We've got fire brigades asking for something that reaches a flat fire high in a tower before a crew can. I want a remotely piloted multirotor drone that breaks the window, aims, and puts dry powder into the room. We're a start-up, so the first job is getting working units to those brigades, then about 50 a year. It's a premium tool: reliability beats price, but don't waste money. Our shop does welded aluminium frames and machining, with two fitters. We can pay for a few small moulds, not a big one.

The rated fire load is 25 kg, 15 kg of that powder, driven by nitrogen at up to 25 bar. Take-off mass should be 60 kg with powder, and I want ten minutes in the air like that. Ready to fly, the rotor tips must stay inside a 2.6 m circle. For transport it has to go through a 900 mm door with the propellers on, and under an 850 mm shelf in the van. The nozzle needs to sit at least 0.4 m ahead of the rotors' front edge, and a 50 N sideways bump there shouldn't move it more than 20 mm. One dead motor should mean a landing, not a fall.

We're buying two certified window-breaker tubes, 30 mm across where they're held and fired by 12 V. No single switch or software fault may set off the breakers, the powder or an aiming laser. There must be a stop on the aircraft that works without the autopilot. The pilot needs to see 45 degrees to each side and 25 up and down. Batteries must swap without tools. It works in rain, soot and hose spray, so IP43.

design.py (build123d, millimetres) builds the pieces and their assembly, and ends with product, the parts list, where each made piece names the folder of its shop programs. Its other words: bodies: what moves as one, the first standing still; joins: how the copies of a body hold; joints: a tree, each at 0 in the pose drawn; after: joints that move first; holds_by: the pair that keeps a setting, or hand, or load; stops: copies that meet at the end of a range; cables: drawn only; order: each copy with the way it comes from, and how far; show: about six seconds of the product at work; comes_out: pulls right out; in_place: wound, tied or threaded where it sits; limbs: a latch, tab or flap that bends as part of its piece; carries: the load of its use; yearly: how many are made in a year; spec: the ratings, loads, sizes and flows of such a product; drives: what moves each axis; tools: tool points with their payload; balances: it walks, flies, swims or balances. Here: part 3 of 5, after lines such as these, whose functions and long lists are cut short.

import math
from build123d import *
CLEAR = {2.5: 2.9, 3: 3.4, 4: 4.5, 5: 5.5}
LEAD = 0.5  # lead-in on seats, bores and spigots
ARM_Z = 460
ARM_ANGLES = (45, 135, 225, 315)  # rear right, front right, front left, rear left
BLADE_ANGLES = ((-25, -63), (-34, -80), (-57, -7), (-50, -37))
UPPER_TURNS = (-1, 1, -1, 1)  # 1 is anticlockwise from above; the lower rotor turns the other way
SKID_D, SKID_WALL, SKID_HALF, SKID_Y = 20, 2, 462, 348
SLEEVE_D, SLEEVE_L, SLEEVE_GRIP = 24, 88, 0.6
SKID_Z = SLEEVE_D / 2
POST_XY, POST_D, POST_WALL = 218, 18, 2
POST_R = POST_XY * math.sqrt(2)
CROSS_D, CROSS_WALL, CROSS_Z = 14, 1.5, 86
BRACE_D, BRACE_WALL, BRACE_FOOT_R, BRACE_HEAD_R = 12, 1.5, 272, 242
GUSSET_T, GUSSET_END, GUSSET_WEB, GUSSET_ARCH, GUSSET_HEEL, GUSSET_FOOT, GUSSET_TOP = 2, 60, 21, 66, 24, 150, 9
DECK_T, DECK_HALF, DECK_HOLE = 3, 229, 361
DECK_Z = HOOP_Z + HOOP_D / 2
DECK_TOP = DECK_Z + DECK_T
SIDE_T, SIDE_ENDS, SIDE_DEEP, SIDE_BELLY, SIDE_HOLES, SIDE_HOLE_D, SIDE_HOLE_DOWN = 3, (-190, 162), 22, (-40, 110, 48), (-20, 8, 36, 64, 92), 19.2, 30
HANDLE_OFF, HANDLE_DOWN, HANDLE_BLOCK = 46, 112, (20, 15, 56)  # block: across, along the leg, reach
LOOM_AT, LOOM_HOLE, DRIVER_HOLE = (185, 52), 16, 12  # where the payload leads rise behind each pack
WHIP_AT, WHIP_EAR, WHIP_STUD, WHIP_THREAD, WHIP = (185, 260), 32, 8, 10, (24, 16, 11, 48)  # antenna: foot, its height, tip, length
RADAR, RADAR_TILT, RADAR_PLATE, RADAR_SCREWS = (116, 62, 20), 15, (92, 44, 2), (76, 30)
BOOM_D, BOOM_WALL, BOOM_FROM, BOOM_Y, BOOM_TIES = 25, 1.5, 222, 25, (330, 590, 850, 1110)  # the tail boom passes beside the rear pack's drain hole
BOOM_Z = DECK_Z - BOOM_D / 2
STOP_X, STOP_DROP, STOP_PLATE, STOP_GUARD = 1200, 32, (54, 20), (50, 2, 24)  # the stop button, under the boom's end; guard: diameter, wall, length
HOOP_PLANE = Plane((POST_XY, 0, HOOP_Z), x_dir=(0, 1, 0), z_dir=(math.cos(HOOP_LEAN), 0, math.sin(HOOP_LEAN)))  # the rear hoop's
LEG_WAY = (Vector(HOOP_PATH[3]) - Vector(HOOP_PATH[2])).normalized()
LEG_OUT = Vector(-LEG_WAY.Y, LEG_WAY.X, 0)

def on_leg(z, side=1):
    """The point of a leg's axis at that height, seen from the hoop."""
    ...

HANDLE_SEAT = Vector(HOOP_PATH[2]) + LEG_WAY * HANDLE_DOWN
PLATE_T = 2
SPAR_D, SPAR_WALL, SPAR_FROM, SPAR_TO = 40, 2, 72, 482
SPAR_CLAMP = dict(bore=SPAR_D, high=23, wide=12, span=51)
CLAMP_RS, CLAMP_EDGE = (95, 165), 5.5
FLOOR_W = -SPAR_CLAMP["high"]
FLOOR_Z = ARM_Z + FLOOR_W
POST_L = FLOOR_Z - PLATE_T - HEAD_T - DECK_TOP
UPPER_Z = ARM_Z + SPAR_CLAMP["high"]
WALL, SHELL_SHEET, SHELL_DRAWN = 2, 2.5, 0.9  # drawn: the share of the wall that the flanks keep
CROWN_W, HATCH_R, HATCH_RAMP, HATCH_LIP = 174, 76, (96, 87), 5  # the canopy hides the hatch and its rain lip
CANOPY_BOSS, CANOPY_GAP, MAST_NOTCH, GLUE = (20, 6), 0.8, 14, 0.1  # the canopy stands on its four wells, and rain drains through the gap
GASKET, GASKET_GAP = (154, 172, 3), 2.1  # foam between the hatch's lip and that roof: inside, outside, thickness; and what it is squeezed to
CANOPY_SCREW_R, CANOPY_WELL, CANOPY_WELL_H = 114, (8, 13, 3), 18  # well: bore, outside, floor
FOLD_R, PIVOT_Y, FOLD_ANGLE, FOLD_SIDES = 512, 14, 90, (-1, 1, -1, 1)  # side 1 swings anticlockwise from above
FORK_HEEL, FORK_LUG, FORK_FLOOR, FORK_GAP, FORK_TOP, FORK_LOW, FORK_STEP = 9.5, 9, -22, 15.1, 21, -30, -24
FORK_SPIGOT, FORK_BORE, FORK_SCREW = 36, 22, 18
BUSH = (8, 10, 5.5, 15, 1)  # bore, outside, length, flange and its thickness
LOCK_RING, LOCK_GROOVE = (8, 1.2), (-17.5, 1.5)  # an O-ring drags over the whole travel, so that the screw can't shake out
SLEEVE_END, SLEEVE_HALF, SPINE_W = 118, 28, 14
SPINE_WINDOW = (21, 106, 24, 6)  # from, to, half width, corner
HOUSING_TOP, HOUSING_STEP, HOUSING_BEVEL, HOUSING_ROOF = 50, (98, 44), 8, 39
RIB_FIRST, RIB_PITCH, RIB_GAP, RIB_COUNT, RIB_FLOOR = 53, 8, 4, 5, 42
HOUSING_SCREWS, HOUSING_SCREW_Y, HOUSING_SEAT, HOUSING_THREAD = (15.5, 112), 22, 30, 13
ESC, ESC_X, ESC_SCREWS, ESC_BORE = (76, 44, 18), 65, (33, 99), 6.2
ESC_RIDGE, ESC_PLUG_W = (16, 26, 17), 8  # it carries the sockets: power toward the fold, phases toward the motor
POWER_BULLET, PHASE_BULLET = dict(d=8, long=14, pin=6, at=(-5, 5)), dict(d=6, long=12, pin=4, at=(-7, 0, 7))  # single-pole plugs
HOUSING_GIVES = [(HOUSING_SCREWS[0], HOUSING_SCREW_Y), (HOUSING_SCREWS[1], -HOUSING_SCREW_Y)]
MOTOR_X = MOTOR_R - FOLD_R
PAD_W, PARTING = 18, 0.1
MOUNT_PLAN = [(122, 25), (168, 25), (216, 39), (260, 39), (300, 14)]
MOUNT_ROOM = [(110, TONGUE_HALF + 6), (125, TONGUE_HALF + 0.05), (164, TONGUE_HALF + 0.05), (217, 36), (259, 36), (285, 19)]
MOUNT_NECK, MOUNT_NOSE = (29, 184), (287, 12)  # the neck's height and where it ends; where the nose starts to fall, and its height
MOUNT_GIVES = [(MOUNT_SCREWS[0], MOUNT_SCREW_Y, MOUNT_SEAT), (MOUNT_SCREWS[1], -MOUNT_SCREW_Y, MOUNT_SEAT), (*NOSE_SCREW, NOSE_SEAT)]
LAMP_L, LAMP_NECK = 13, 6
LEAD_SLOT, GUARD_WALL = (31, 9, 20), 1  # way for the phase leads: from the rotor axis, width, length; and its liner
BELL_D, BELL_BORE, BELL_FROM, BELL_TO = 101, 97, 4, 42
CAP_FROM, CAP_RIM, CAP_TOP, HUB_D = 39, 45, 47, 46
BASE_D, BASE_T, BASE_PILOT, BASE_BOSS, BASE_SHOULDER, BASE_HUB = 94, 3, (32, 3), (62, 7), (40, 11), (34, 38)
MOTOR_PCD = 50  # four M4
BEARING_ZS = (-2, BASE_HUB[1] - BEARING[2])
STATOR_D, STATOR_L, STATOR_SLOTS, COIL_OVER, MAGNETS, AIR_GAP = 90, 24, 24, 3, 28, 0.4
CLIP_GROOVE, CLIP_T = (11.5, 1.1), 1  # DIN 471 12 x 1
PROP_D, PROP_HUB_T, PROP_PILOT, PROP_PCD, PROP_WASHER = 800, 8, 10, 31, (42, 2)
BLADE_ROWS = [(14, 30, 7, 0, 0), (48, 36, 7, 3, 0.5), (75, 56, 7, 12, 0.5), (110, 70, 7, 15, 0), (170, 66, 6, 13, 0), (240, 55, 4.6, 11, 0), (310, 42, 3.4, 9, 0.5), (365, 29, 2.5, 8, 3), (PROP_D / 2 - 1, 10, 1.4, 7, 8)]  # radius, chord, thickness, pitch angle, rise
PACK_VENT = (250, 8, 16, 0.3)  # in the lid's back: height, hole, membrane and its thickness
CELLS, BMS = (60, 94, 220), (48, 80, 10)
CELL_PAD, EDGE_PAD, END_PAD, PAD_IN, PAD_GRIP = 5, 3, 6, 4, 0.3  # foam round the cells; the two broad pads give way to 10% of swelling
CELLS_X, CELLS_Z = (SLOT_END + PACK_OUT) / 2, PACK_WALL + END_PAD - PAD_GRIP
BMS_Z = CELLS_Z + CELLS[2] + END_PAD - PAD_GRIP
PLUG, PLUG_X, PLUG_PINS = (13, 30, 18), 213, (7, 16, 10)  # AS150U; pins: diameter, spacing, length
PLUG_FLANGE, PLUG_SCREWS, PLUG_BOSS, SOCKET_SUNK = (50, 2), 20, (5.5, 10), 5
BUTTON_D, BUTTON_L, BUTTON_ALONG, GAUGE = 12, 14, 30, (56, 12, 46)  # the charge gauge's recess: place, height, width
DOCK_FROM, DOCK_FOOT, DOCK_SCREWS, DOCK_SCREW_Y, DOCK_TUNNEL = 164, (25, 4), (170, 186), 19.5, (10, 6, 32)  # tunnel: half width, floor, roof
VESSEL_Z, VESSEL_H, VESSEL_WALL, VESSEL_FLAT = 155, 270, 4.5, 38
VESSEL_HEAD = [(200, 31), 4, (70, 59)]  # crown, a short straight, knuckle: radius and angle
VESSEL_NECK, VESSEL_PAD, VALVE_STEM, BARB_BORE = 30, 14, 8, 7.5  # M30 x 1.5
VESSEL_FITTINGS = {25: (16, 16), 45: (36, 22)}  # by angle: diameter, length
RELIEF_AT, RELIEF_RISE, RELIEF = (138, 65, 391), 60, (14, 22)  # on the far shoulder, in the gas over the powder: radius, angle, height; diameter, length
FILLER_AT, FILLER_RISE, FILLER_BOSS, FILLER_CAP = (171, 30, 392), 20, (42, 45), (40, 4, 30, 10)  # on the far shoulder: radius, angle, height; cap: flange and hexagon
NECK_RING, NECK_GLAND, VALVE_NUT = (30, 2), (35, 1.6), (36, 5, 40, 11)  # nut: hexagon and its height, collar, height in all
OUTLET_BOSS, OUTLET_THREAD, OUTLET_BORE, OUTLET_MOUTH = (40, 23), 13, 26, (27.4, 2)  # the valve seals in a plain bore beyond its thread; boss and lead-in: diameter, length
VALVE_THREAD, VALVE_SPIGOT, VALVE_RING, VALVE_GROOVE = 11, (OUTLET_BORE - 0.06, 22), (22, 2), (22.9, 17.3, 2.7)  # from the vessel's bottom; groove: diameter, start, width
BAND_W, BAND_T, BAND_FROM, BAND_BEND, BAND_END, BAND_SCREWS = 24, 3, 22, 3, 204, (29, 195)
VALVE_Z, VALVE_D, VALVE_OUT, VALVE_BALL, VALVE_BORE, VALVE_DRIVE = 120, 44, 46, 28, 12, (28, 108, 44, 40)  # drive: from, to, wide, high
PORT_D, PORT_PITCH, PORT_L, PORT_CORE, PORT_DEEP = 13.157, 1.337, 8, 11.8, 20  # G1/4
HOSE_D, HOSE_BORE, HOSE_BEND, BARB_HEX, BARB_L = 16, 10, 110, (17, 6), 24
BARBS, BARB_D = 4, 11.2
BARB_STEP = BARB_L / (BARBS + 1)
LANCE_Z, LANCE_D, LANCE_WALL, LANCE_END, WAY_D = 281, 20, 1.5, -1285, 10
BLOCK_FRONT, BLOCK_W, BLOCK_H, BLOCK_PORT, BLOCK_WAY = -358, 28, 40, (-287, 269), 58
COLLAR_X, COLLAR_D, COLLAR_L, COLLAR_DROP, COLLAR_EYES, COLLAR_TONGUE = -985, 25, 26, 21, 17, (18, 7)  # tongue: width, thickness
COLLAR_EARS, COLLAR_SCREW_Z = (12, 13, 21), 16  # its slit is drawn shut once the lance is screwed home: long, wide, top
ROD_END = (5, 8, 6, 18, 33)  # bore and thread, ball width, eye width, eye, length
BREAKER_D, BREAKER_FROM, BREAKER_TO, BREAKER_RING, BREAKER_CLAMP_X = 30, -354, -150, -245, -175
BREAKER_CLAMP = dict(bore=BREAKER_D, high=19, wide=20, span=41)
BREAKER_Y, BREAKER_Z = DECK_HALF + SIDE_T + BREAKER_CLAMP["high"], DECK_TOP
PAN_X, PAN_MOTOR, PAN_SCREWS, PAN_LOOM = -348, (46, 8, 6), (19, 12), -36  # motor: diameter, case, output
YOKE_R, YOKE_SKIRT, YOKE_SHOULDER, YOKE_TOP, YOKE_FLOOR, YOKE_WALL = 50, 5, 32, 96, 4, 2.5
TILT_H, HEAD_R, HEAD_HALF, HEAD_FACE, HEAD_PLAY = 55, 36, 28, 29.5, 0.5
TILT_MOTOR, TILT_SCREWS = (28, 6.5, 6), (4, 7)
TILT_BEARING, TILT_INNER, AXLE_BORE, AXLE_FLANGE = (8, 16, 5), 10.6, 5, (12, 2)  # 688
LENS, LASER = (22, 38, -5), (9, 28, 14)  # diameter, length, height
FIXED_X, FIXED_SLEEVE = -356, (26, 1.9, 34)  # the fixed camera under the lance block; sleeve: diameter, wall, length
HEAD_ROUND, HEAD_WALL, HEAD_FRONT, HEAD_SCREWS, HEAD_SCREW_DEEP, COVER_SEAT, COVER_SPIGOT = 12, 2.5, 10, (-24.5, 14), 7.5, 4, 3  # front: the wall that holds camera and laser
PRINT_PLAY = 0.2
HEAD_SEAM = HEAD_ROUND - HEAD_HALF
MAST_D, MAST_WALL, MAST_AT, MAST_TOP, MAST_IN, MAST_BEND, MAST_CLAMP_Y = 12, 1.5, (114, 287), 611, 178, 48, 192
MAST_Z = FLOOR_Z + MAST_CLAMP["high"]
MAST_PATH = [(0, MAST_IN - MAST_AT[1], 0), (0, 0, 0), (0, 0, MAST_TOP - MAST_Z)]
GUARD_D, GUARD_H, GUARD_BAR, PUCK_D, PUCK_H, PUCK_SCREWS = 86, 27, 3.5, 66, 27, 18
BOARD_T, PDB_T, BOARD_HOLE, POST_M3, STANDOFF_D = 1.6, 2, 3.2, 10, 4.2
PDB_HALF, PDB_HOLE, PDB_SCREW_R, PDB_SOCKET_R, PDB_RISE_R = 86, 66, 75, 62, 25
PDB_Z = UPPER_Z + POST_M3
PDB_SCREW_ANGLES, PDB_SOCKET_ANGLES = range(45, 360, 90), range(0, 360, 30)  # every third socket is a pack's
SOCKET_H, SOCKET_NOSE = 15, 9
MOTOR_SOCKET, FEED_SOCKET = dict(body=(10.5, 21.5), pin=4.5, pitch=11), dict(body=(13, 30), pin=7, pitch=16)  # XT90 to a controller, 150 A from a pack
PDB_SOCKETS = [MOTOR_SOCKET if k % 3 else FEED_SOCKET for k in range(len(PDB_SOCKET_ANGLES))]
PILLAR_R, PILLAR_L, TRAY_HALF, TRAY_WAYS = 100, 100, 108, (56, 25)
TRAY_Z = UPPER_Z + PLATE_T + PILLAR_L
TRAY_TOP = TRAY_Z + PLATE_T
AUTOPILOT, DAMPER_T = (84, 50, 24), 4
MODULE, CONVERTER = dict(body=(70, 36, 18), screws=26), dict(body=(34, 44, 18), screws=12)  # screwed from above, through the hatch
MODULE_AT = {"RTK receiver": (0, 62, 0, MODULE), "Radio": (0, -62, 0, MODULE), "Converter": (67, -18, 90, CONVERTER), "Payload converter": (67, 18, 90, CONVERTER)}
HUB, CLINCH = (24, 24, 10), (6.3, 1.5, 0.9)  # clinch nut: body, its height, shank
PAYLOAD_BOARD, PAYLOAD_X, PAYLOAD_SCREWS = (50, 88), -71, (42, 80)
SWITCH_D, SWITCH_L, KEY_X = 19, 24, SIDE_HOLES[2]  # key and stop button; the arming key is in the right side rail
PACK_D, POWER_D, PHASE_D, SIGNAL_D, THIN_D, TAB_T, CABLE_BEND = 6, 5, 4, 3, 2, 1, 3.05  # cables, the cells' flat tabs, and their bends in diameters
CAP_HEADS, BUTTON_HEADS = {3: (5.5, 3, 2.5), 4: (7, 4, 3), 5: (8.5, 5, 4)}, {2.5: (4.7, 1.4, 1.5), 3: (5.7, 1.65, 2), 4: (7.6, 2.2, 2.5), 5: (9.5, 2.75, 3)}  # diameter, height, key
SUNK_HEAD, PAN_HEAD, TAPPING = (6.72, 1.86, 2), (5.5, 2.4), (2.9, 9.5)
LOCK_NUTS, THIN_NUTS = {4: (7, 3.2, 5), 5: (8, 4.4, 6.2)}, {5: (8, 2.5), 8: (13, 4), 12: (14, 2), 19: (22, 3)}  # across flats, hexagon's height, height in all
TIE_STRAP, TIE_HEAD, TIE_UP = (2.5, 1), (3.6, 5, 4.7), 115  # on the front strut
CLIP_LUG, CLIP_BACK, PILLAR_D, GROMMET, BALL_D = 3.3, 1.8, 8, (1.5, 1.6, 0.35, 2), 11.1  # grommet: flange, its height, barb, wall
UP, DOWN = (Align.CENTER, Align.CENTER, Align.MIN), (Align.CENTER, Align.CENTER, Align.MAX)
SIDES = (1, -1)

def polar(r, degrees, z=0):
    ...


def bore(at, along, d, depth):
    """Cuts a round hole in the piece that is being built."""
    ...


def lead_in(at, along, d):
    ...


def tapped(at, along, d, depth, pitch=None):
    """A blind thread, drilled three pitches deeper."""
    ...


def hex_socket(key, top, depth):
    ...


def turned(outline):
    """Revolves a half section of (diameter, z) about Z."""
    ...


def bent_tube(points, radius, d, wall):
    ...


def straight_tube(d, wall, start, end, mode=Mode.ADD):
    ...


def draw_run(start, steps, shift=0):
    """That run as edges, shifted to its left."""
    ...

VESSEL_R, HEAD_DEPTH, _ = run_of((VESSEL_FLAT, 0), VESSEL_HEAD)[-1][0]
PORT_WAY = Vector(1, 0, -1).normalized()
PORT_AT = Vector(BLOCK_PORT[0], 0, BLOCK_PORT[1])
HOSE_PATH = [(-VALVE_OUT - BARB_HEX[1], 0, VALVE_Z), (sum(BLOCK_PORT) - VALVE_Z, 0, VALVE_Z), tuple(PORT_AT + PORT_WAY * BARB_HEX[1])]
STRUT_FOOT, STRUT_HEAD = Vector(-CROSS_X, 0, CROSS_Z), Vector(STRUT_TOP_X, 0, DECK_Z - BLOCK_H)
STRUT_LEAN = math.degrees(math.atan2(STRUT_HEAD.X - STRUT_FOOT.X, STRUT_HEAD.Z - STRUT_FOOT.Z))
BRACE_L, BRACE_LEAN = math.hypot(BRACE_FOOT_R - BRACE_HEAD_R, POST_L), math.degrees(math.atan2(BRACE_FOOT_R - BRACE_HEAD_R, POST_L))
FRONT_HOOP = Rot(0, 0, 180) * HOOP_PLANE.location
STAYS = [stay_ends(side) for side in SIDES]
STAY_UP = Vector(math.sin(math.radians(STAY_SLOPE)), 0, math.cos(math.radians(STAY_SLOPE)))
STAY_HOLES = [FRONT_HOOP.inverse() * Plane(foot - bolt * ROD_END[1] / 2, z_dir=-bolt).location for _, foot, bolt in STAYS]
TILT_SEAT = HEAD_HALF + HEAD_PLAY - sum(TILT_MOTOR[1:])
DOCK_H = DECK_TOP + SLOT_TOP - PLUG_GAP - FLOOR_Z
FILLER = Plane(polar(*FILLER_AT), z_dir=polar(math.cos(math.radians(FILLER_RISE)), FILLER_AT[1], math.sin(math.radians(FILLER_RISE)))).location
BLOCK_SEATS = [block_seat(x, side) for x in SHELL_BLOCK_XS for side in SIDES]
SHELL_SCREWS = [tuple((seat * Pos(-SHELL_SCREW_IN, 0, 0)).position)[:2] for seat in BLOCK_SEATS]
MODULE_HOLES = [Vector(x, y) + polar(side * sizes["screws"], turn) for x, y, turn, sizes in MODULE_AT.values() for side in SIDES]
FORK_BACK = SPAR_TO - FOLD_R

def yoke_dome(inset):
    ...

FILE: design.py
def make_gimbal_yoke():
    """A slotted dome on the pan motor. z = 0 is the deck."""
    seat, gap = PAN_MOTOR[1] + PAN_MOTOR[2], HEAD_HALF + HEAD_PLAY
    with BuildPart() as yoke:
        revolve(yoke_dome(0), axis=Axis.Z)
        with BuildPart(mode=Mode.SUBTRACT):
            revolve(yoke_dome(YOKE_WALL), axis=Axis.Z)
            with Locations((0, 0, seat)):
                Box(3 * YOKE_R, 2 * (gap + YOKE_WALL), YOKE_TOP, align=UP, mode=Mode.SUBTRACT)
        with Locations((0, 0, seat + YOKE_FLOOR)):
            Box(3 * YOKE_R, 2 * gap, YOKE_TOP, align=UP, mode=Mode.SUBTRACT)
            with GridLocations(0, 2 * PAN_SCREWS[1], 1, 2):
                CounterSinkHole(CLEAR[3] / 2, 6.72 / 2, YOKE_FLOOR, 90)
        for side in SIDES:
            bore((side * TILT_SCREWS[1], 0, TILT_H), (0, 1, 0), CLEAR[2.5], YOKE_R)
            bore((side * TILT_SCREWS[1], gap + YOKE_WALL, TILT_H), (0, 1, 0), 6, YOKE_R)
        bore((0, 0, TILT_H), (0, -1, 0), TILT_BEARING[0] + 0.1, YOKE_R)
        bore((0, -gap - YOKE_WALL, TILT_H), (0, -1, 0), AXLE_FLANGE[0] + 1, YOKE_R)
    return yoke.part


def head_plan(inset=0, front=0):
    """The head seen from the side. With inset and front, the room inside it."""
    with BuildSketch(Plane.XZ) as plan:
        Circle(HEAD_R - inset)
        with Locations((front - HEAD_FACE, 0)):
            Rectangle(HEAD_R, 2 * HEAD_R, align=(Align.MAX, Align.CENTER), mode=Mode.SUBTRACT)
        if inset:
            fillet(plan.vertices().group_by(Axis.X)[0], 8.5 - inset)
    return plan.sketch


def head_body(side):
    """What lies to one side of the seam."""
    with BuildPart(mode=Mode.PRIVATE) as body:
        Cylinder(HEAD_R, 2 * HEAD_HALF, rotation=(90, 0, 0))
        fillet(body.edges().filter_by(GeomType.CIRCLE), HEAD_ROUND)
        split(bisect_by=Plane.YZ.offset(-HEAD_FACE))
        split(bisect_by=Plane((0, HEAD_SEAM, 0), z_dir=(0, side, 0)))
    return body.part


def make_camera_head():
    """An aluminium cup that sheds the 7 W of laser and camera into the rotor wash. The tilt motor sits in its floor; camera and laser go in from the front."""
    with BuildPart() as head:
        add(head_body(1))
        extrude(head_plan(HEAD_WALL, HEAD_FRONT).moved(Pos(0, TILT_SEAT - YOKE_WALL, 0)), amount=2 * HEAD_HALF, mode=Mode.SUBTRACT)
        bore((0, TILT_SEAT, 0), (0, 1, 0), TILT_MOTOR[0] + 0.3, HEAD_HALF)
        for side in SIDES:
            bore((side * TILT_SCREWS[0], 0, 0), (0, 1, 0), CLEAR[2.5], HEAD_HALF)
            tapped((HEAD_SCREWS[0], HEAD_SEAM, side * HEAD_SCREWS[1]), (0, 1, 0), 3, HEAD_SCREW_DEEP)
        bore((0, 0, LENS[2] - 2), (0, 1, 0), 4, HEAD_HALF)  # for the motor's lead
        for d, _, z in (LENS, LASER):
            bore((-HEAD_R, 0, z), (1, 0, 0), d + 0.2, HEAD_R / 2)
    return head.part


def make_head_cover():
    """Closes the head and carries its idler bearing"""
    with BuildPart() as cover:
        add(head_body(-1))
        extrude(head_plan(HEAD_WALL + PRINT_PLAY, HEAD_FRONT + PRINT_PLAY).moved(Pos(0, HEAD_SEAM, 0)), amount=-COVER_SPIGOT)
        extrude(head_plan(2 * HEAD_WALL, HEAD_FRONT + HEAD_WALL).moved(Pos(0, TILT_BEARING[2] + 2 - HEAD_HALF, 0)), amount=-HEAD_HALF, mode=Mode.SUBTRACT)
        bore((0, -HEAD_HALF, 0), (0, 1, 0), TILT_BEARING[1], TILT_BEARING[2])
        bore((0, -HEAD_HALF, 0), (0, 1, 0), TILT_BEARING[1] - 2, HEAD_HALF)
        for side in SIDES:
            bore((HEAD_SCREWS[0], HEAD_SEAM, side * HEAD_SCREWS[1]), (0, -1, 0), CLEAR[3], HEAD_HALF)
            bore((HEAD_SCREWS[0], HEAD_SEAM - COVER_SEAT, side * HEAD_SCREWS[1]), (0, -1, 0), ESC_BORE, HEAD_HALF)
    return cover.part


AXLE_L = YOKE_WALL + HEAD_PLAY + TILT_BEARING[2]
AXLE_OUTLINE = [(TILT_BEARING[0] - 2 * LEAD, AXLE_L), (TILT_BEARING[0], AXLE_L - LEAD), (TILT_BEARING[0], 0), (AXLE_FLANGE[0], 0), (AXLE_FLANGE[0], -AXLE_FLANGE[1])]


def make_tilt_axle():
    with BuildPart() as axle:
        turned([(AXLE_BORE, AXLE_L), *AXLE_OUTLINE, (AXLE_BORE, -AXLE_FLANGE[1])])
    return axle.part


def make_mast():
    with BuildPart() as mast:
        bent_tube(MAST_PATH, MAST_BEND, MAST_D, MAST_WALL)
    return mast.part


def make_antenna_guard():
    """The antenna's seat on top of the mast, with its guard ring under it. z = 0 is the mast's end."""
    with BuildPart() as guard:
        for z in (0, GUARD_BAR - GUARD_H):
            with BuildSketch(Plane.XY.offset(z)):
                Circle(GUARD_D / 2)
                Circle(GUARD_D / 2 - GUARD_BAR, mode=Mode.SUBTRACT)
                with PolarLocations(0, 2, 45, 180):
                    Rectangle(GUARD_D - GUARD_BAR, GUARD_BAR + 1)
                Circle(PUCK_SCREWS + 6 if z == 0 else MAST_D / 2 + 2)
            extrude(amount=GUARD_BAR)
        with PolarLocations(GUARD_D / 2 - GUARD_BAR / 2 - 0.5, 4, 45):
            Box(GUARD_BAR, GUARD_BAR, GUARD_H - GUARD_BAR - 1, align=DOWN)
        Cylinder(MAST_D / 2 + 2, GUARD_H - GUARD_BAR, align=DOWN)
        Cylinder(MAST_D / 2 + 0.1, GUARD_H, align=DOWN, mode=Mode.SUBTRACT)
        Hole(MAST_D / 2 - MAST_WALL)
        with GridLocations(2 * PUCK_SCREWS, 0, 2, 1):
            Hole(CLEAR[3] / 2)
    return guard.part


# ---- Bought: fasteners

def hexagon(flats, height):
    with BuildSketch() as outline:
        RegularPolygon(flats / 2, 6, major_radius=False)
    extrude(outline.sketch, amount=height)


def shank(d, length):
    """The half section of a screw from its tip to its head."""
    return [(0, -length), (0.78 * d, -length), (d, 0.12 * d - length), (d, 0)]


def make_cap_screw(d, length):
    head, high, key = CAP_HEADS[d]
    with BuildPart() as screw:
        turned([*shank(d, length), (head, 0), (head, 0.9 * high), (0.9 * head, high), (0, high)])
        hex_socket(key, high, 0.55 * high)
    return screw.part


def make_button_screw(d, length):
    head, high, key = BUTTON_HEADS[d]
    with BuildPart() as screw:
        with BuildSketch(Plane.XZ):
            with BuildLine():
                Polyline((0.25 * head, high), (0, high), *[(x / 2, z) for x, z in shank(d, length)], (head / 2, 0), (head / 2, 0.15 * high))
                ThreePointArc((head / 2, 0.15 * high), (0.4 * head, 0.67 * high), (0.25 * head, high))
            make_face()
        revolve(axis=Axis.Z)
        hex_socket(key, high, 0.6 * high)
    return screw.part


def make_countersunk_screw(d, length):
    head, high, key = SUNK_HEAD
    with BuildPart() as screw:
        turned([*shank(d, length)[:-1], (d, -high), (head, 0), (0, 0)])
        hex_socket(key, 0, 0.7 * high)
    return screw.part


def make_tapping_screw():
    (d, length), (head, high) = TAPPING, PAN_HEAD
    with BuildPart() as screw:
        turned([(0, -length), (0.2 * d, -length), (d, 0.8 * d - length), (d, 0), (head, 0), (head, 0.58 * high), (0.65 * head, high), (0, high)])
        with Locations((0, 0, high)), PolarLocations(0, 2, 0, 180):
            Box(0.5 * head, 0.6, high, mode=Mode.SUBTRACT)
    return screw.part


def make_clinch_nut():
    body, high, shank = CLINCH
    with BuildPart() as nut:
        turned([(3, high), (body, high), (body, 0), (STANDOFF_D, 0), (STANDOFF_D, -shank), (3, -shank)])
    return nut.part


def make_lock_nut(d):
    flats, body, high = LOCK_NUTS[d]
    with BuildPart() as nut:
        hexagon(flats, body)
        Cylinder(0.47 * flats, high, align=UP)
        Hole(d / 2)
    return nut.part


def make_thin_nut(d):
    with BuildPart() as nut:
        hexagon(*THIN_NUTS[d])
        Hole(d / 2)
    return nut.part


def make_sleeve(bore, outside, start, end):
    """Inserts, clinch standoffs, spring pins and crimp sleeves."""
    with BuildPart() as sleeve:
        straight_tube(outside, (outside - bore) / 2, start, end)
    return sleeve.part


def make_pillar():
    with BuildPart() as pillar:
        Cylinder(PILLAR_D / 2, PILLAR_L, align=UP)
        tapped((0, 0, 0), (0, 0, 1), 4, 12)
        tapped((0, 0, PILLAR_L), (0, 0, -1), 4, 12)
    return pillar.part


def make_circlip():
    inner = CLIP_GROOVE[0] / 2
    with BuildPart() as clip:
        with BuildSketch():
            with Locations((0, 0.2 * CLIP_BACK)):
                Circle(inner + 0.8 * CLIP_BACK)
            Rectangle(3 * CLIP_LUG, inner + CLIP_LUG, align=(Align.CENTER, Align.MAX))
            Circle(inner + CLIP_LUG, mode=Mode.INTERSECT)
            Circle(inner, mode=Mode.SUBTRACT)
            Rectangle(CLIP_LUG, 2 * inner, align=(Align.CENTER, Align.MAX), mode=Mode.SUBTRACT)
            with Locations(*[(side * CLIP_LUG, -inner - 0.8) for side in SIDES]):
                Circle(CLIP_LUG / 4, mode=Mode.SUBTRACT)
        extrude(amount=CLIP_T)
    return clip.part


def make_grommet(hole, sheet):
    """An open nylon bushing. The plugs pass the bare hole; then it is sprung round the leads and snapped into the sheet."""
    flange, lip, barb, wall = GROMMET
    body, inside = hole - 0.2, hole - 2 * wall
    with BuildPart() as grommet:
        turned([(inside + 2, lip), (hole + 2 * flange, lip), (hole + 2 * flange, 0), (body, 0), (body, -sheet - 0.1), (hole + 2 * barb, -sheet - 0.1), (body - 1, -sheet - 3), (inside + 1.6, -sheet - 3), (inside + 1.6, 0),
                (inside, lip / 2)])
        with PolarLocations(0, 2, 0, 180):
            Box(2 * hole, 1.5, sheet + 3, align=DOWN, mode=Mode.SUBTRACT)
        Box(hole, 0.5, 2 * lip, align=(Align.MIN, Align.CENTER, Align.CENTER), mode=Mode.SUBTRACT)
    return grommet.part


def make_shoulder_bush(hole, length):
    """A nylon bush that is bonded into a bore which a lead runs through"""
    outside, inside = hole - 0.1, hole - 1.4
    with BuildPart() as bush:
        turned([(inside + 1, 1), (hole + 2, 1), (hole + 2, 0), (outside, 0), (outside, LEAD - length), (hole - 0.6, -length), (inside, -length), (inside, LEAD)])
    return bush.part


def make_cable_tie(d):
    """Drawn round a tube and the lead beside it"""
    wide, thick = TIE_STRAP
    with BuildPart() as tie:
        with BuildSketch():
            for grow, mode in ((thick, Mode.ADD), (0, Mode.SUBTRACT)):
                Circle(d / 2 + grow, mode=mode)
                with Locations((0, -d / 2)):
                    SlotCenterToCenter(SIGNAL_D, SIGNAL_D + 2 * grow, rotation=90, mode=mode)
        extrude(amount=wide / 2, both=True)
        with Locations((d / 2, 0, 0)):
            Box(*TIE_HEAD, align=(Align.MIN, Align.CENTER, Align.CENTER))
    return tie.part


def make_o_ring(inside, cord):
    with BuildPart() as ring:
        Torus((inside + cord) / 2, cord / 2)
    return ring.part


# ---- Bought: bearings and motor parts

def make_outer_ring(sizes, inner):
    """With the balls and both seals, which lie below its faces."""
    _, outside, wide = sizes
    race = outside - 3
    with BuildPart() as ring:
        turned([(outside, 0), (outside, wide), (race, wide), (race, wide - 0.2), (inner + 0.1, wide - 0.2), (inner + 0.1, 0.2), (race, 0.2), (race, 0)])
    return ring.part


def make_inner_ring(sizes, inner):
    return make_sleeve(sizes[0], inner, 0, sizes[2])


def make_pivot_bush():
    inside, outside, length, flange, lip = BUSH
    with BuildPart() as bush:
        turned([(inside, lip), (flange, lip), (flange, 0), (outside, 0), (outside, lip - length + 0.8), (outside - 0.9, lip - length), (inside, lip - length)])
    return bush.part


def make_rod_end():
    d, _, wide, eye, length = ROD_END
    with BuildPart() as body:
        Cylinder(eye / 2, wide, rotation=(90, 0, 0))
        fillet(body.edges().filter_by(GeomType.CIRCLE), 0.9)
        Cylinder(d / 2, length, align=DOWN)
        Sphere(BALL_D / 2 + 0.03, mode=Mode.SUBTRACT)
    return body.part


def make_rod_end_ball():
    with BuildPart() as ball:
        Sphere(BALL_D / 2)
        Box(BALL_D + 1, ROD_END[1], BALL_D + 1, mode=Mode.INTERSECT)
        Cylinder(ROD_END[0] / 2, BALL_D, rotation=(90, 0, 0), mode=Mode.SUBTRACT)
    return ball.part


def make_stator():
    """The laminated stack with a coil on each tooth"""
    yoke, shoe = LEAD_SLOT[0] - 3, STATOR_D / 2 - 2
    with BuildPart() as stator:
        with BuildSketch(Plane.XY.offset(BASE_SHOULDER[1])):
            Circle(STATOR_D / 2)
            with PolarLocations(STATOR_D / 2, STATOR_SLOTS, 180 / STATOR_SLOTS):
                Rectangle(6, 2.5, mode=Mode.SUBTRACT)
            Circle(shoe - 0.5, mode=Mode.SUBTRACT)
            Circle(yoke + 0.5)
            Circle(BASE_HUB[0] / 2, mode=Mode.SUBTRACT)
        extrude(amount=STATOR_L)
        with Locations((0, 0, BASE_SHOULDER[1] + STATOR_L / 2)), PolarLocations((yoke + shoe) / 2, STATOR_SLOTS):
            Box(shoe - yoke, 6.5, STATOR_L + 2 * COIL_OVER)
    return stator.part


def make_magnet_ring():
    """The steel bell with its magnets."""
    face = STATOR_D / 2 + AIR_GAP
    with BuildPart() as ring:
        straight_tube(BELL_D, (BELL_D - BELL_BORE) / 2, BELL_FROM, BELL_TO)
        with Locations((0, 0, BASE_SHOULDER[1] + STATOR_L / 2)), PolarLocations((face + BELL_BORE / 2) / 2, MAGNETS):
            Box(BELL_BORE / 2 - face, 8, STATOR_L + 2)
    return ring.part


def make_propeller(hand):
    """z = 0 is the middle of the hub; hand 1 turns anticlockwise from above."""
    sections = []
    for r, chord, thick, pitch, rise in BLADE_ROWS:
        nose, tail = (0, hand * chord / 2, 0), (0, -hand * chord / 2, 0)
        foil = Wire([Edge.make_three_point_arc(nose, (0, 0, thick / 2), tail), Edge.make_three_point_arc(tail, (0, 0, -thick / 2), nose)])
        sections.append(Pos(r, 0, rise) * Rot(hand * pitch, 0, 0) * foil)
    with BuildPart() as propeller:
        Cylinder(HUB_D / 2, PROP_HUB_T)
        with PolarLocations(0, 2):
            add(Solid.make_loft(sections))
        Hole(PROP_PILOT / 2)
        with PolarLocations(PROP_PCD / 2, 4, 45):
            Hole(CLEAR[4] / 2)
    return propeller.part


# ---- Bought: electrics

def case_of(sizes, corner=3, align=UP):
    """Adds a box with rounded upright edges."""
    with BuildSketch() as plan:
        RectangleRounded(*sizes[:2], corner)
    extrude(plan.sketch, amount=sizes[2] if align == UP else -sizes[2])


def make_block(sizes, corner=3):
    """Cells, their protection board, the hub, and the autopilot with its damper"""
    with BuildPart() as block:
        case_of(sizes, corner)
    return block.part

def make_speed_controller():
    """z = 0 is its cooled face"""
    with BuildPart() as controller:
        case_of(ESC, align=DOWN)
        for x in ESC_SCREWS:
            tapped((x - ESC_X, 0, 0), (0, 0, -1), 3, 6)
        with Locations((0, 0, -ESC[2])):
            Box(*ESC_RIDGE, align=DOWN)
        for side, sizes in zip(SIDES, (PHASE_BULLET, POWER_BULLET)):
            for y in sizes["at"]:
                bore((side * ESC_RIDGE[0] / 2, y, ESC_PLUG_W - HOUSING_ROOF), (-side, 0, 0), sizes["pin"], ESC_RIDGE[0] / 2 - 0.5)
    return controller.part


def make_bullet(sizes):
    """A single-pole plug, slim enough to be drawn through spar and fold"""
    pin, deep = sizes["pin"] + 0.02, ESC_RIDGE[0] / 2 - 1
    with BuildPart() as plug:
        turned([(0, -deep), (pin - 1, -deep), (pin, LEAD - deep), (pin, 0), (sizes["d"], 0), (sizes["d"], sizes["long"]), (0, sizes["long"])])
    return plug.part


def make_module(sizes):
    """Receiver, radio or converter"""
    with BuildPart() as module:
        case_of(sizes["body"])
        with GridLocations(2 * sizes["screws"], 0, 2, 1):
            Hole(CLEAR[3] / 2)
    return module.part


def make_lamp():
    """Its point is level with its top. x = 0 is the mount's nose."""
    neck = MOUNT_PLAN[-1][0] - MOUNT_ROOM[-1][0]
    with BuildPart() as lamp:
        for x, share in ((0, 1), (LAMP_L, 0.3)):
            with BuildSketch(Plane.YZ.offset(x)), Locations((0, (1 - share) * MOUNT_NOSE[1])):
                RectangleRounded(2 * share * (MOUNT_PLAN[-1][1] - 2), 2 * share * MOUNT_NOSE[1], 2.5)
        loft()
        Box(neck, LAMP_NECK, LAMP_NECK, align=(Align.MAX, Align.CENTER, Align.CENTER))
        with Locations((-neck, 0, 0)):
            Box(2, 2 * LAMP_NECK, 2 * LAMP_NECK, align=(Align.MAX, Align.CENTER, Align.CENTER))
    return lamp.part


def keyed_outline(sizes, inset=0):
    with BuildSketch() as outline:
        Rectangle(*(size - 2 * inset for size in sizes["body"]))
        chamfer(outline.vertices().group_by(Axis.Y)[0], 2.5)
    return outline.sketch


def make_board_socket(sizes):
    with BuildPart() as socket:
        extrude(keyed_outline(sizes), amount=SOCKET_H)
        extrude(keyed_outline(sizes, 1).moved(Pos(0, 0, SOCKET_H)), amount=-SOCKET_NOSE, mode=Mode.SUBTRACT)
        with GridLocations(0, sizes["pitch"], 1, 2):
            Cylinder(sizes["pin"] / 2, 2 * PDB_T, align=DOWN)
    return socket.part


def make_lead_plug(sizes):
    with BuildPart() as plug:
        extrude(keyed_outline(sizes), amount=SOCKET_H)
        extrude(keyed_outline(sizes, 0.985), amount=-SOCKET_NOSE)
    return plug.part


def make_key_switch():
    """z = 0 is the panel's face"""
    with BuildPart() as switch:
        turned([(0, -SWITCH_L), (SWITCH_D, -SWITCH_L), (SWITCH_D, 0), (SWITCH_D + 3, 0), (SWITCH_D + 2, 2), (0, 2)])
        Box(1.2, 5, SWITCH_L, mode=Mode.SUBTRACT)
    return switch.part


def make_stop_button():
    """z = 0 is the panel's face"""
    with BuildPart() as button:
        turned([(0, -SWITCH_L), (SWITCH_D, -SWITCH_L), (SWITCH_D, 0), (SWITCH_D + 3, 0), (SWITCH_D + 3, 3), (14, 3), (14, 8), (28, 8), (28, 13), (20, 16), (0, 16)])
    return button.part


def plug_flange(z):
    with BuildSketch(Plane.XY.offset(z)) as flange:
        RectangleRounded(PLUG[0], PLUG_FLANGE[0], 1)
        with GridLocations(0, 2 * PLUG_SCREWS, 1, 2):
            Circle(CLEAR[3] / 2, mode=Mode.SUBTRACT)
    extrude(flange.sketch, amount=PLUG_FLANGE[1])


def make_pack_plug():
    """The pack's half has the shrouded contacts"""
    with BuildPart() as plug:
        case_of(PLUG, 1)
        plug_flange(PLUG_BOSS[1])
        for side in SIDES:
            bore((0, side * PLUG_PINS[1] / 2, 0), (0, 0, 1), PLUG_PINS[0], PLUG_PINS[2] + 1)
            lead_in((0, side * PLUG_PINS[1] / 2, 0), (0, 0, 1), PLUG_PINS[0])
    return plug.part


def make_pack_socket():
    with BuildPart() as socket:
        case_of(PLUG, 1, DOWN)
        plug_flange(-SOCKET_SUNK)
        with GridLocations(0, PLUG_PINS[1], 1, 2):
            Cylinder(PLUG_PINS[0] / 2, PLUG_PINS[2], align=UP)
        chamfer(socket.edges().group_by(Axis.Z)[-1], 1)
    return socket.part


def make_vent_membrane():
    with BuildPart() as membrane:
        Cylinder(PACK_VENT[2] / 2, PACK_VENT[3], align=UP)
    return membrane.part


def make_pack_button():
    with BuildPart() as button:
        turned([(0, -BUTTON_L), (BUTTON_D, -BUTTON_L), (BUTTON_D, 0), (BUTTON_D + 3, 0), (BUTTON_D + 1, 1.5), (BUTTON_D - 2, 1.5), (BUTTON_D - 2, 1), (0, 1)])
    return button.part


def make_rtk_antenna():
    with BuildPart() as puck:
        turned([(0, 0), (PUCK_D - 10, 0), (PUCK_D, PUCK_H / 3), (PUCK_D, PUCK_H), (0, PUCK_H)])
        fillet(puck.edges().sort_by(Axis.Z)[-1], PUCK_H / 2)
        for side in SIDES:
            tapped((side * PUCK_SCREWS, 0, 0), (0, 0, 1), 3, 6)
    return puck.part


def make_radio_antenna():
    """A stub that points down. z = 0 is the deck's underside."""
    foot, collar, tip, length = WHIP
    with BuildPart() as stub:
        turned([(0, -length), (tip, -length), (foot - 4, -collar), (foot, -collar), (foot, 0), (WHIP_STUD, 0), (WHIP_STUD, WHIP_THREAD), (0, WHIP_THREAD)])
        fillet(stub.edges().sort_by(Axis.Z)[0], tip / 3)
    return stub.part


def make_radar():
    with BuildPart() as radar:
        case_of(RADAR, 8)
        fillet(radar.edges().group_by(Axis.Z)[-1], 4)
        for place in GridLocations(*RADAR_SCREWS, 2, 2).local_locations:
            tapped(place.position, (0, 0, 1), 4, 8)
    return radar.part


def gimbal_motor_half(d, high, screws, thread):
    """z = 0 is its screwed face."""
    with BuildPart() as half:
        Cylinder(d / 2, high, align=UP)
        for side in SIDES:
            bore((side * screws, 0, 0), (0, 0, 1), thread, high - 0.5)
    return half.part


def make_pan_motor():
    return gimbal_motor_half(*PAN_MOTOR[:2], PAN_SCREWS[0], 3)


def make_pan_rotor():
    return gimbal_motor_half(*PAN_MOTOR[::2], PAN_SCREWS[1], 3)


def make_tilt_motor():
    return gimbal_motor_half(*TILT_MOTOR[:2], TILT_SCREWS[0], 2.5)


def make_tilt_rotor():
    return gimbal_motor_half(*TILT_MOTOR[::2], TILT_SCREWS[1], 2.5)


def make_optic(sizes):
    """Camera or laser. z = 0 is the head's face."""
    d, length, _ = sizes
    with BuildPart() as optic:
        turned([(0, -length), (d, -length), (d, 0), (d + 2, 0), (d + 2, 1.5), (0.8 * d, 1.5), (0.7 * d, 0.3), (0, 0.3)])
    return optic.part


# ---- Bought: powder circuit and breakers

def vessel_section(inset):
    lower = draw_run((VESSEL_FLAT, 0), VESSEL_HEAD, inset)
    upper = [edge.mirror(Plane.XZ.offset(-VESSEL_H / 2)) for edge in lower]
    foot, crown = (0, inset), (0, VESSEL_H - inset)
    lines = [(foot, lower[0] @ 0), (lower[-1] @ 1, upper[-1] @ 1), (upper[0] @ 0, crown), (crown, foot)]
    return Plane.XZ * Face(Wire([*lower, *upper, *(Edge.make_line(*ends) for ends in lines)]))


def make_vessel():
    """z = 0 is its bottom. It is filled in place, through the filler on its shoulder."""
    filler = Plane(Pos(0, 0, -VESSEL_Z) * FILLER)
    with BuildPart() as vessel:
        revolve(vessel_section(0), axis=Axis.Z)
        for turn, (d, length) in VESSEL_FITTINGS.items():  # charging valve and gauge on the far side
            with Locations(Plane(polar(VESSEL_R - VESSEL_WALL, turn, HEAD_DEPTH + 10), z_dir=polar(1, turn))):
                Cylinder(d / 2, length, align=UP)
        with Locations(Pos(polar(*RELIEF_AT)) * Pos(0, 0, -VESSEL_Z) * Rot(0, 0, RELIEF_AT[1]) * Rot(0, 90 - RELIEF_RISE, 0)):
            Cylinder(RELIEF[0] / 2, RELIEF[1], align=UP)
        with Locations(filler):
            Cylinder(FILLER_BOSS[0] / 2, FILLER_BOSS[1], align=DOWN)
        revolve(vessel_section(VESSEL_WALL), axis=Axis.Z, mode=Mode.SUBTRACT)
        with Locations((0, 0, 0), (0, 0, VESSEL_H - VESSEL_PAD)):
            Cylinder(VESSEL_FLAT - 1, VESSEL_PAD, align=UP)
        Cylinder(OUTLET_BOSS[0] / 2, OUTLET_BOSS[1], align=UP)
        bore((0, 0, 0), (0, 0, 1), VESSEL_NECK, OUTLET_THREAD)
        bore((0, 0, 0), (0, 0, 1), OUTLET_BORE, OUTLET_BOSS[1])
        with Locations((0, 0, OUTLET_THREAD)):
            Cone(OUTLET_MOUTH[0] / 2, OUTLET_BORE / 2, OUTLET_MOUTH[1], align=UP, mode=Mode.SUBTRACT)
        bore(filler.origin, -filler.z_dir, VESSEL_NECK, FILLER_BOSS[1])
        bore(filler.origin, -filler.z_dir, *NECK_GLAND)
        for turn in range(0, 360, 90):
            bore(polar(BAND_SCREWS[0], turn), (0, 0, 1), 5, VESSEL_PAD - 3)
    return vessel.part


def make_filler_cap():
    """z = 0 is the filler's mouth"""
    flange, lip, flats, high = FILLER_CAP
    with BuildPart() as cap:
        hexagon(flats, lip + high)
        turned([(0, -VESSEL_PAD), (VESSEL_NECK - 2, -VESSEL_PAD), (VESSEL_NECK, 1 - VESSEL_PAD), (VESSEL_NECK, 0), (flange, 0), (flange, lip), (0, lip)])
    return cap.part


def make_valve_nut():
    """Locks the valve where it points at the hose"""
    flats, low, collar, high = VALVE_NUT
    with BuildPart() as nut:
        hexagon(flats, low)
        with Locations((0, 0, low)):
            Cylinder(collar / 2, high - low, align=UP)
        Hole(VESSEL_NECK / 2)
    return nut.part


def make_valve():
    """An angle ball valve with its drive behind it. The origin is the ball's centre."""
    (start, end, wide, high), neck = VALVE_DRIVE, VESSEL_Z - VALVE_Z
    (spigot, tip), (groove, flank, width) = VALVE_SPIGOT, VALVE_GROOVE
    with BuildPart() as valve:
        turned([(0, -VALVE_D / 2), (VALVE_D - 10, -VALVE_D / 2), (VALVE_D, 5 - VALVE_D / 2), (VALVE_D, VALVE_D / 2 - 2), (VALVE_D - 4, VALVE_D / 2), (VESSEL_NECK, VALVE_D / 2), (VESSEL_NECK, neck + VALVE_THREAD),
                (spigot, neck + VALVE_THREAD), (spigot, neck + tip - LEAD), (spigot - 2 * LEAD, neck + tip), (0, neck + tip)])
        straight_tube(VESSEL_NECK, (VESSEL_NECK - groove) / 2, neck + flank, neck + flank + width, Mode.SUBTRACT)
        with BuildSketch(Plane.YZ.offset(-VALVE_OUT)):
            RegularPolygon(VALVE_BALL / 2 + 2, 6, major_radius=False)
        extrude(amount=VALVE_OUT + start)
        with BuildSketch(Plane.YZ.offset(start)):
            RectangleRounded(wide, high, 8)
        extrude(amount=end - start)
        Sphere(VALVE_BALL / 2 + 0.03, mode=Mode.SUBTRACT)
        bore((0, 0, 0), (0, 0, 1), VALVE_BORE, 2 * neck)
        bore((0, 0, 0), (-1, 0, 0), VALVE_BORE, VALVE_OUT)
        bore((-VALVE_OUT, 0, 0), (1, 0, 0), PORT_D, PORT_L + 2)
        bore((0, 0, 0), (1, 0, 0), VALVE_STEM + 0.06, start + VALVE_STEM)
    return valve.part


def make_valve_ball():
    """Its side port faces +y while the valve is shut"""
    with BuildPart() as ball:
        Sphere(VALVE_BALL / 2)
        with Locations(Rot(0, 90, 0)):
            Cylinder(VALVE_STEM / 2, VALVE_DRIVE[0] + VALVE_STEM - 0.1, align=UP)
        bore((VALVE_BORE / 2 + 1, 0, 0), (-1, 0, 0), VALVE_BORE, VALVE_BALL)
        bore((0, 0, 0), (0, 1, 0), VALVE_BORE - 1, VALVE_BALL)
    return ball.part


def make_hose_tail():
    with BuildPart() as tail:
        hexagon(*BARB_HEX)
        Cylinder(PORT_D / 2, PORT_L, align=DOWN)
        Cylinder(HOSE_BORE / 2, BARB_HEX[1] + BARB_STEP, align=UP)
        with Locations(*[(0, 0, BARB_HEX[1] + k * BARB_STEP) for k in range(1, BARBS + 1)]):
            Cone(BARB_D / 2, HOSE_BORE / 2 - 0.1, BARB_STEP, align=UP)
        Hole(BARB_BORE / 2)
    return tail.part


def make_hose():
    with BuildPart() as hose:
        bent_tube(HOSE_PATH, HOSE_BEND, HOSE_D, (HOSE_D - HOSE_BORE) / 2)
    return hose.part


def make_window_breaker():
    """z points forward from the clamp; the shoulder ahead of the clamp takes the recoil."""
    back, ring, front, shoulder = *(BREAKER_CLAMP_X - x for x in (BREAKER_TO, BREAKER_RING, BREAKER_FROM)), BREAKER_CLAMP["wide"] / 2
    d = BREAKER_D
    with BuildPart() as breaker:
        turned([(0, back), (d, back), (d, shoulder), (d + 3, shoulder), (d + 3, shoulder + 5), (d - 6, shoulder + 5), (d - 6, ring), (d + 2, ring), (d + 2, ring + 16), (d - 2, ring + 16), (d - 2, front - 26),
                (d + 3, front - 24), (d + 3, front - 2), (d, front), (d - 10, front), (d - 10, front - 30), (0, front - 30)])
        with PolarLocations(d / 2 - 1, 4):  # flutes in the barrel, and notches in the muzzle
            with Locations(Pos(0, 0, (ring + front - 10) / 2) * Rot(0, 90, 0)):
                Box(36, 9, 6, mode=Mode.SUBTRACT)
            with Locations((0, 0, front)):
                Box(12, 5, 12, mode=Mode.SUBTRACT)
    return breaker.part


# ---- Where every copy stands

def facing(at, way):
    return Plane(at, z_dir=way).location


def on(bases, *places):
    """Each of the places on each of the bases."""
    return [base * place for base in bases for place in places]


def ring_of(r, z, count=4, start=45):
    return [Pos(polar(r, start + k * 360 / count, z)) for k in range(count)]


def pair(x, y, z):
    return [Pos(x, side * y, z) for side in SIDES]


def grid_of(sizes, z):
    return [Pos(a * sizes[0] / 2, b * sizes[1] / 2, z) for a in SIDES for b in SIDES]


HERE, OVER, ABOUT = Location(), Rot(180, 0, 0), Rot(0, 0, 180)
QUARTERS = [Rot(0, 0, turn) for turn in range(0, 360, 90)]  # rear, right, front, left
DIAGONALS = [Rot(0, 0, angle) for angle in ARM_ANGLES]
ARMS = on(DIAGONALS, Pos(0, 0, ARM_Z))
FOLDS = on(ARMS, Pos(FOLD_R, 0, 0))
HALVES = on(FOLDS, HERE, OVER)  # the upper and the lower one of each arm
PIVOTS = [fold * Pos(0, side * PIVOT_Y, 0) for fold, side in zip(FOLDS, FOLD_SIDES)]
MOTORS = on(HALVES, Pos(MOTOR_X, 0, PAD_W))
ROTOR_TURNS = [side * (blade - arm) for arm, blades in zip(ARM_ANGLES, BLADE_ANGLES) for side, blade in zip(SIDES, blades)]
ROTORS = [motor * Rot(0, 0, turn) for motor, turn in zip(MOTORS, ROTOR_TURNS)]
HANDS = [side * hand for hand in UPPER_TURNS for side in SIDES]
HUBS = [rotor * Pos(0, 0, CAP_TOP + PROP_HUB_T / 2) * (OVER if i % 2 else HERE) for i, rotor in enumerate(ROTORS)]
PACKS, DOCKS = on(QUARTERS, Pos(0, 0, DECK_TOP)), on(QUARTERS, Pos(0, 0, FLOOR_Z))
HOOPS = [FRONT_HOOP, HOOP_PLANE.location]
SKID_ENDS = [Pos(0, side * SKID_Y, SKID_Z) * end for side in SIDES for end in (HERE, ABOUT)]
HANDLE_SIDES = [HOOP_PLANE.location * turn for turn in (HERE, Rot(0, 180, 0))]
RADAR_AT = Plane(STRUT_FOOT, x_dir=(0, 1, 0), z_dir=(-math.cos(math.radians(RADAR_TILT)), 0, -math.sin(math.radians(RADAR_TILT)))).location * Pos(0, 0, CROSS_D / 2)
STRUT_AT = Pos(STRUT_FOOT) * Rot(0, STRUT_LEAN, 0)
MAST_FEET = [Pos(MAST_AT[0], side * MAST_CLAMP_Y, MAST_Z) * Rot(0, 0, 90) for side in SIDES]
MAST_TOPS = pair(*MAST_AT, MAST_TOP)
BREAKER_SEATS = [Pos(BREAKER_CLAMP_X, side * BREAKER_Y, BREAKER_Z) * Rot(-90 * side, 0, 0) for side in SIDES]
MODULES = {name: Location((x, y, TRAY_TOP), turn) for name, (x, y, turn, _) in MODULE_AT.items()}
KEY_AT = facing((KEY_X, DECK_HALF + SIDE_T, DECK_TOP - SIDE_HOLE_DOWN), (0, 1, 0))
BOOM_AT = Pos(0, BOOM_Y, BOOM_Z) * Rot(0, 90, 0)
STOP_AT = Plane((STOP_X, BOOM_Y, BOOM_Z - STOP_DROP), x_dir=(0, 0, 1), z_dir=(1, 0, 0)).location
FIXED_AT = Plane((FIXED_X, 0, DECK_Z - BLOCK_H - FIXED_SLEEVE[0] / 2), x_dir=(0, 1, 0), z_dir=(-1, 0, 0)).location
CELL_BLOCKS = on(PACKS, Pos(CELLS_X, 0, CELLS_Z + CELLS[2] / 2))
COLLAR_CLAMP = Pos(COLLAR_X, 0, LANCE_Z + COLLAR_SCREW_Z) * Rot(-90, 0, 0)
PAYLOAD_AT = Pos(PAYLOAD_X, 0, TRAY_Z + POST_M3)
SOCKETS = [Rot(0, 0, angle) * Pos(PDB_SOCKET_R, 0, PDB_Z + PDB_T) for angle in PDB_SOCKET_ANGLES]
MOTOR_SOCKETS = [place for place, socket in zip(SOCKETS, PDB_SOCKETS) if socket is MOTOR_SOCKET]
HOSE_ENDS = [facing((-VALVE_OUT, 0, VALVE_Z), (-1, 0, 0)), facing(PORT_AT, PORT_WAY)]
LANCE_TAIL, LANCE_TIP = facing((BLOCK_FRONT, 0, LANCE_Z), (1, 0, 0)), facing((LANCE_END, 0, LANCE_Z), (-1, 0, 0))
BALLS = [(at, bolt, (other - at).normalized()) for top, foot, leg_bolt in STAYS for at, other, bolt in ((top, foot, STAY_UP), (foot, top, leg_bolt))]
ROD_ENDS = [Plane(at, x_dir=bolt.cross(-way), z_dir=-way).location for at, bolt, way in BALLS]
STAY_BOLTS = [facing(at, bolt) for at, bolt, _ in BALLS]
PAN_AT = Pos(PAN_X, 0, DECK_TOP)
TILT_AT = PAN_AT * Pos(0, 0, TILT_H)
TILT_AXIS = TILT_AT * Rot(-90, 0, 0)  # z points to +y
CHEEK = HEAD_HALF + HEAD_PLAY


def bullets(sizes, side):
    return on(HALVES, *[facing((ESC_X + side * ESC_RIDGE[0] / 2, y, ESC_PLUG_W), (side, 0, 0)) for y in sizes["at"]])


def pads(size, out, along):
    """On two opposite faces of each cell block."""
    return on(CELL_BLOCKS, *[Plane(Vector(out) * side * (size / 2 - PAD_GRIP), x_dir=along, z_dir=Vector(out) * side).location for side in SIDES])


def clamp_screws(sizes, z):
    return pair(0, sizes["span"] / 2, z)


def clamp_nuts(sizes, sheet):
    return on(clamp_screws(sizes, -sizes["high"] - sheet), OVER)


AT = {
    "Skid": on(SKID_ENDS[::2], Rot(0, 90, 0)),
    "Foot sleeve": on(SKID_ENDS, Pos(SKID_HALF - SLEEVE_L, 0, 0) * Rot(0, 90, 0)),
    "Skid tip": on(SKID_ENDS, Pos(SKID_HALF, 0, 0)),
    "Front hoop": HOOPS[:1],
    "Rear hoop": HOOPS[1:],
    "Leg sleeve": on(HOOPS[:1], *STAY_HOLES),
    "Crossbar": on(HOOPS, Pos(0, on_leg(CROSS_Z).Y, 0) * Rot(0, 90, 0)),
    "Front strut": [STRUT_AT],
    "Deck": [Pos(0, 0, DECK_Z)],
    "Side rail": [Pos(0, side * (DECK_HALF + SIDE_T / 2) + SIDE_T / 2, DECK_TOP) * Rot(90, 0, 0) for side in SIDES],
    "Shelf rail": [Pos(0, 0, DECK_Z + DECK_T / 2)],
    "Handle": HANDLE_SIDES,
    "Handle block": on(HANDLE_SIDES, Plane(HANDLE_SEAT, x_dir=LEG_OUT.cross(LEG_WAY), z_dir=LEG_WAY).location * Pos(0, 0, -HANDLE_BLOCK[1] / 2)),
    "Lance block": [HERE],
    "Radar plate": [RADAR_AT],
    "Tail boom": [BOOM_AT],
    "Stop plate": [STOP_AT],
    "Stop guard": [STOP_AT],
    "Camera sleeve": [FIXED_AT],
    "Post": on(DIAGONALS, Pos(POST_R, 0, DECK_TOP)),
    "Corner brace": on(DIAGONALS, Pos(BRACE_FOOT_R, 0, DECK_TOP) * Rot(0, -BRACE_LEAN, 0)),
    "Post head": on(DIAGONALS, Pos(POST_R, 0, DECK_TOP + POST_L)),
    "Gusset": on(DIAGONALS, *[Pos(POST_R, 0, DECK_TOP) * Rot(0, 0, side * 135) * Pos(POST_D / 2, GUSSET_T / 2, 0) * Rot(90, 0, 0) for side in SIDES]),

    "Lower plate": [Pos(0, 0, FLOOR_Z - PLATE_T)],
    "Upper plate": [Pos(0, 0, UPPER_Z)],
    "Spar": on(ARMS, Rot(0, 90, 0)),
    "Spar clamp": on(ARMS, *[Pos(r, 0, 0) for r in (*CLAMP_RS, POST_R)]),
    "Frame screw": on(ARMS, *on([Pos(r, 0, 0) for r in CLAMP_RS], *clamp_screws(SPAR_CLAMP, SPAR_CLAMP["high"] + PLATE_T))),
    "Frame nut": on(ARMS, *on([Pos(r, 0, 0) for r in CLAMP_RS], *clamp_nuts(SPAR_CLAMP, PLATE_T))),
    "Post screw": on(on(ARMS, Pos(POST_R, 0, 0)), *clamp_screws(SPAR_CLAMP, SPAR_CLAMP["high"])),
    "Spar pin": on(on(ARMS, HERE, OVER), *[Pos(r, 0, SPAR_CLAMP["high"] + PLATE_T) for r in CLAMP_RS]),
    "Pack dock": DOCKS,
    "Dock socket": on(DOCKS, Pos(PLUG_X, 0, DOCK_H)),
    "Socket screw": on(DOCKS, *pair(PLUG_X, PLUG_SCREWS, DOCK_H - SOCKET_SUNK + PLUG_FLANGE[1])),
    "Dock screw": on(DOCKS, *[place for x in DOCK_SCREWS for place in pair(x, DOCK_SCREW_Y, DOCK_FOOT[1])]),
    "Dock nut": on(DOCKS, *[place * OVER for x in DOCK_SCREWS for place in pair(x, DOCK_SCREW_Y, -PLATE_T)]),
    "Pack hub": DOCKS[:1],
    "Plate grommet": on(DOCKS, Pos(*LOOM_AT, 0)),
    "Key switch": [KEY_AT],
    "Stop button": [STOP_AT],
    "Key nut": [KEY_AT * Pos(0, 0, -SIDE_T) * OVER],
    "Stop nut": [STOP_AT * Pos(0, 0, -SIDE_T) * OVER],
    "Cable tie": [STRUT_AT * Pos(0, 0, TIE_UP)],
    "Boom tie": on([BOOM_AT], *[Pos(0, 0, x) * Rot(0, 0, 90) for x in BOOM_TIES]),
    "Deck grommet": [*on(PACKS[:3], Pos(*LOOM_AT, 0)), PAN_AT * Pos(0, PAN_LOOM, 0)],

    "Standoff": [*ring_of(PDB_SCREW_R, UPPER_Z), *on([PAYLOAD_AT], *grid_of(PAYLOAD_SCREWS, -POST_M3))],
    "Board screw": [*ring_of(PDB_SCREW_R, PDB_Z + PDB_T), *on([PAYLOAD_AT], *grid_of(PAYLOAD_SCREWS, BOARD_T))],
    "Distribution board": [Pos(0, 0, PDB_Z)],
    "Power socket": MOTOR_SOCKETS,
    "Power plug": on(MOTOR_SOCKETS, Pos(0, 0, SOCKET_H)),
    "Feed socket": SOCKETS[::3],
    "Feed plug": on(SOCKETS[::3], Pos(0, 0, SOCKET_H)),
    "Pillar": ring_of(PILLAR_R, UPPER_Z + PLATE_T, start=0),
    "Pillar screw": [*on(ring_of(PILLAR_R, UPPER_Z, start=0), OVER), *ring_of(PILLAR_R, TRAY_TOP, start=0)],
    "Tray": [Pos(0, 0, TRAY_Z)],
    "Damper pad": [Pos(0, 0, TRAY_TOP)],
    "Autopilot": [Pos(0, 0, TRAY_TOP + DAMPER_T)],
    **{name: [place] for name, place in MODULES.items()},
    "Module screw": [Pos(at.X, at.Y, TRAY_TOP + MODULE["body"][2]) for at in MODULE_HOLES],
    "Module nut": [Pos(at.X, at.Y, TRAY_Z) * OVER for at in MODULE_HOLES],
    "Tray grommet": grid_of((2 * TRAY_WAYS[0], 2 * TRAY_WAYS[0]), TRAY_TOP),
    "Payload board": [PAYLOAD_AT],

    "Shell": ARMS[:1],
    "Shell block": on(ARMS, *BLOCK_SEATS),
    "Shell insert": on(ARMS, *[Pos(*at, FLOOR_W) * OVER for at in SHELL_SCREWS]),
    "Shell screw": on(ARMS, *[Pos(*at, FLOOR_W - PLATE_T) * OVER for at in SHELL_SCREWS]),
    "Canopy boss": ring_of(CANOPY_SCREW_R, ARM_Z + CROWN_W - WALL - GLUE),
    "Canopy insert": ring_of(CANOPY_SCREW_R, ARM_Z + CROWN_W - WALL - GLUE),
    "Canopy": [Pos(0, 0, ARM_Z + CROWN_W)],
    "Hatch gasket": [Pos(0, 0, ARM_Z + CROWN_W + HATCH_LIP + GASKET_GAP) * OVER],
    "Canopy screw": ring_of(CANOPY_SCREW_R, ARM_Z + CROWN_W + CANOPY_WELL[2]),

    "Fold fork": FOLDS,
    "Fork liner": on(FOLDS, facing((FORK_BACK - FORK_SPIGOT, 0, 0), (-1, 0, 0))),
    "Nose liner": on(FOLDS, Plane.YZ.offset(SPINE_WINDOW[0]).location),
    "Fork screw": on(ARMS, *[facing((SPAR_TO - FORK_SCREW, side * SPAR_D / 2, 0), (0, side, 0)) for side in SIDES]),
    "Pivot pin": on(PIVOTS, Pos(0, 0, FORK_TOP)),
    "Pivot screw": on(PIVOTS, Pos(0, 0, FORK_LOW) * OVER),
    "Pivot bush": on(on(PIVOTS, HERE, OVER), Pos(0, 0, SPINE_W)),
    "Lock screw": FOLDS,
    "Lock ring": on(FOLDS, Pos(0, 0, LOCK_GROOVE[0] + LOCK_GROOVE[1] / 2)),
    "Spine": [fold * (HERE if side > 0 else OVER) for fold, side in zip(FOLDS, FOLD_SIDES)],
    "Controller housing": HALVES,
    "Housing screw": on(HALVES, *[Pos(x, y, HOUSING_SEAT) for x, y in HOUSING_GIVES]),
    "Speed controller": on(HALVES, Pos(ESC_X, 0, HOUSING_ROOF)),
    "Controller screw": on(HALVES, *[Pos(x, 0, RIB_FLOOR) for x in ESC_SCREWS]),
    "Controller plug": bullets(POWER_BULLET, -1),
    "Phase plug": bullets(PHASE_BULLET, 1),
    "Motor mount": HALVES,
    "Mount screw": on(HALVES, *[Pos(*at) for at in MOUNT_GIVES[:2]]),
    "Nose screw": on(HALVES, Pos(*MOUNT_GIVES[2])),
    "Lamp": on(FOLDS, Pos(MOUNT_PLAN[-1][0], 0, 0)),

    "Motor base": MOTORS,
    "Motor screw": on(on(MOTORS, *ring_of(MOTOR_PCD / 2, SPINE_W - PAD_W)), OVER),
    "Lead guard": on(MOTORS, Pos(0, 0, SPINE_W - PAD_W)),
    "Stator": MOTORS,
    "Motor bearing outer ring": on(MOTORS, *[Pos(0, 0, z) for z in BEARING_ZS]),
    "Motor bearing inner ring": on(MOTORS, *[Pos(0, 0, z) for z in BEARING_ZS]),
    "Rotor cap": ROTORS,
    "Magnet ring": ROTORS,
    "Rotor shaft": ROTORS,
    "Circlip": on(ROTORS, Pos(0, 0, BEARING_ZS[0] - CLIP_T)),
    "Anticlockwise propeller": [hub for hub, hand in zip(HUBS, HANDS) if hand > 0],
    "Clockwise propeller": [hub for hub, hand in zip(HUBS, HANDS) if hand < 0],
    "Propeller washer": on(ROTORS, Pos(0, 0, CAP_TOP + PROP_HUB_T)),
    "Propeller screw": on(ROTORS, *ring_of(PROP_PCD / 2, CAP_TOP + PROP_HUB_T + PROP_WASHER[1])),

    "Pack case": PACKS,
    "Pack lid": PACKS,
    "Cells": on(PACKS, Pos(CELLS_X, 0, CELLS_Z)),
    "Cell pad": pads(CELLS[0], (1, 0, 0), (0, 0, 1)),
    "Edge pad": pads(CELLS[1], (0, 1, 0), (0, 0, 1)),
    "End pad": pads(CELLS[2], (0, 0, 1), (1, 0, 0)),
    "Protection board": on(PACKS, Pos(CELLS_X, 0, BMS_Z)),
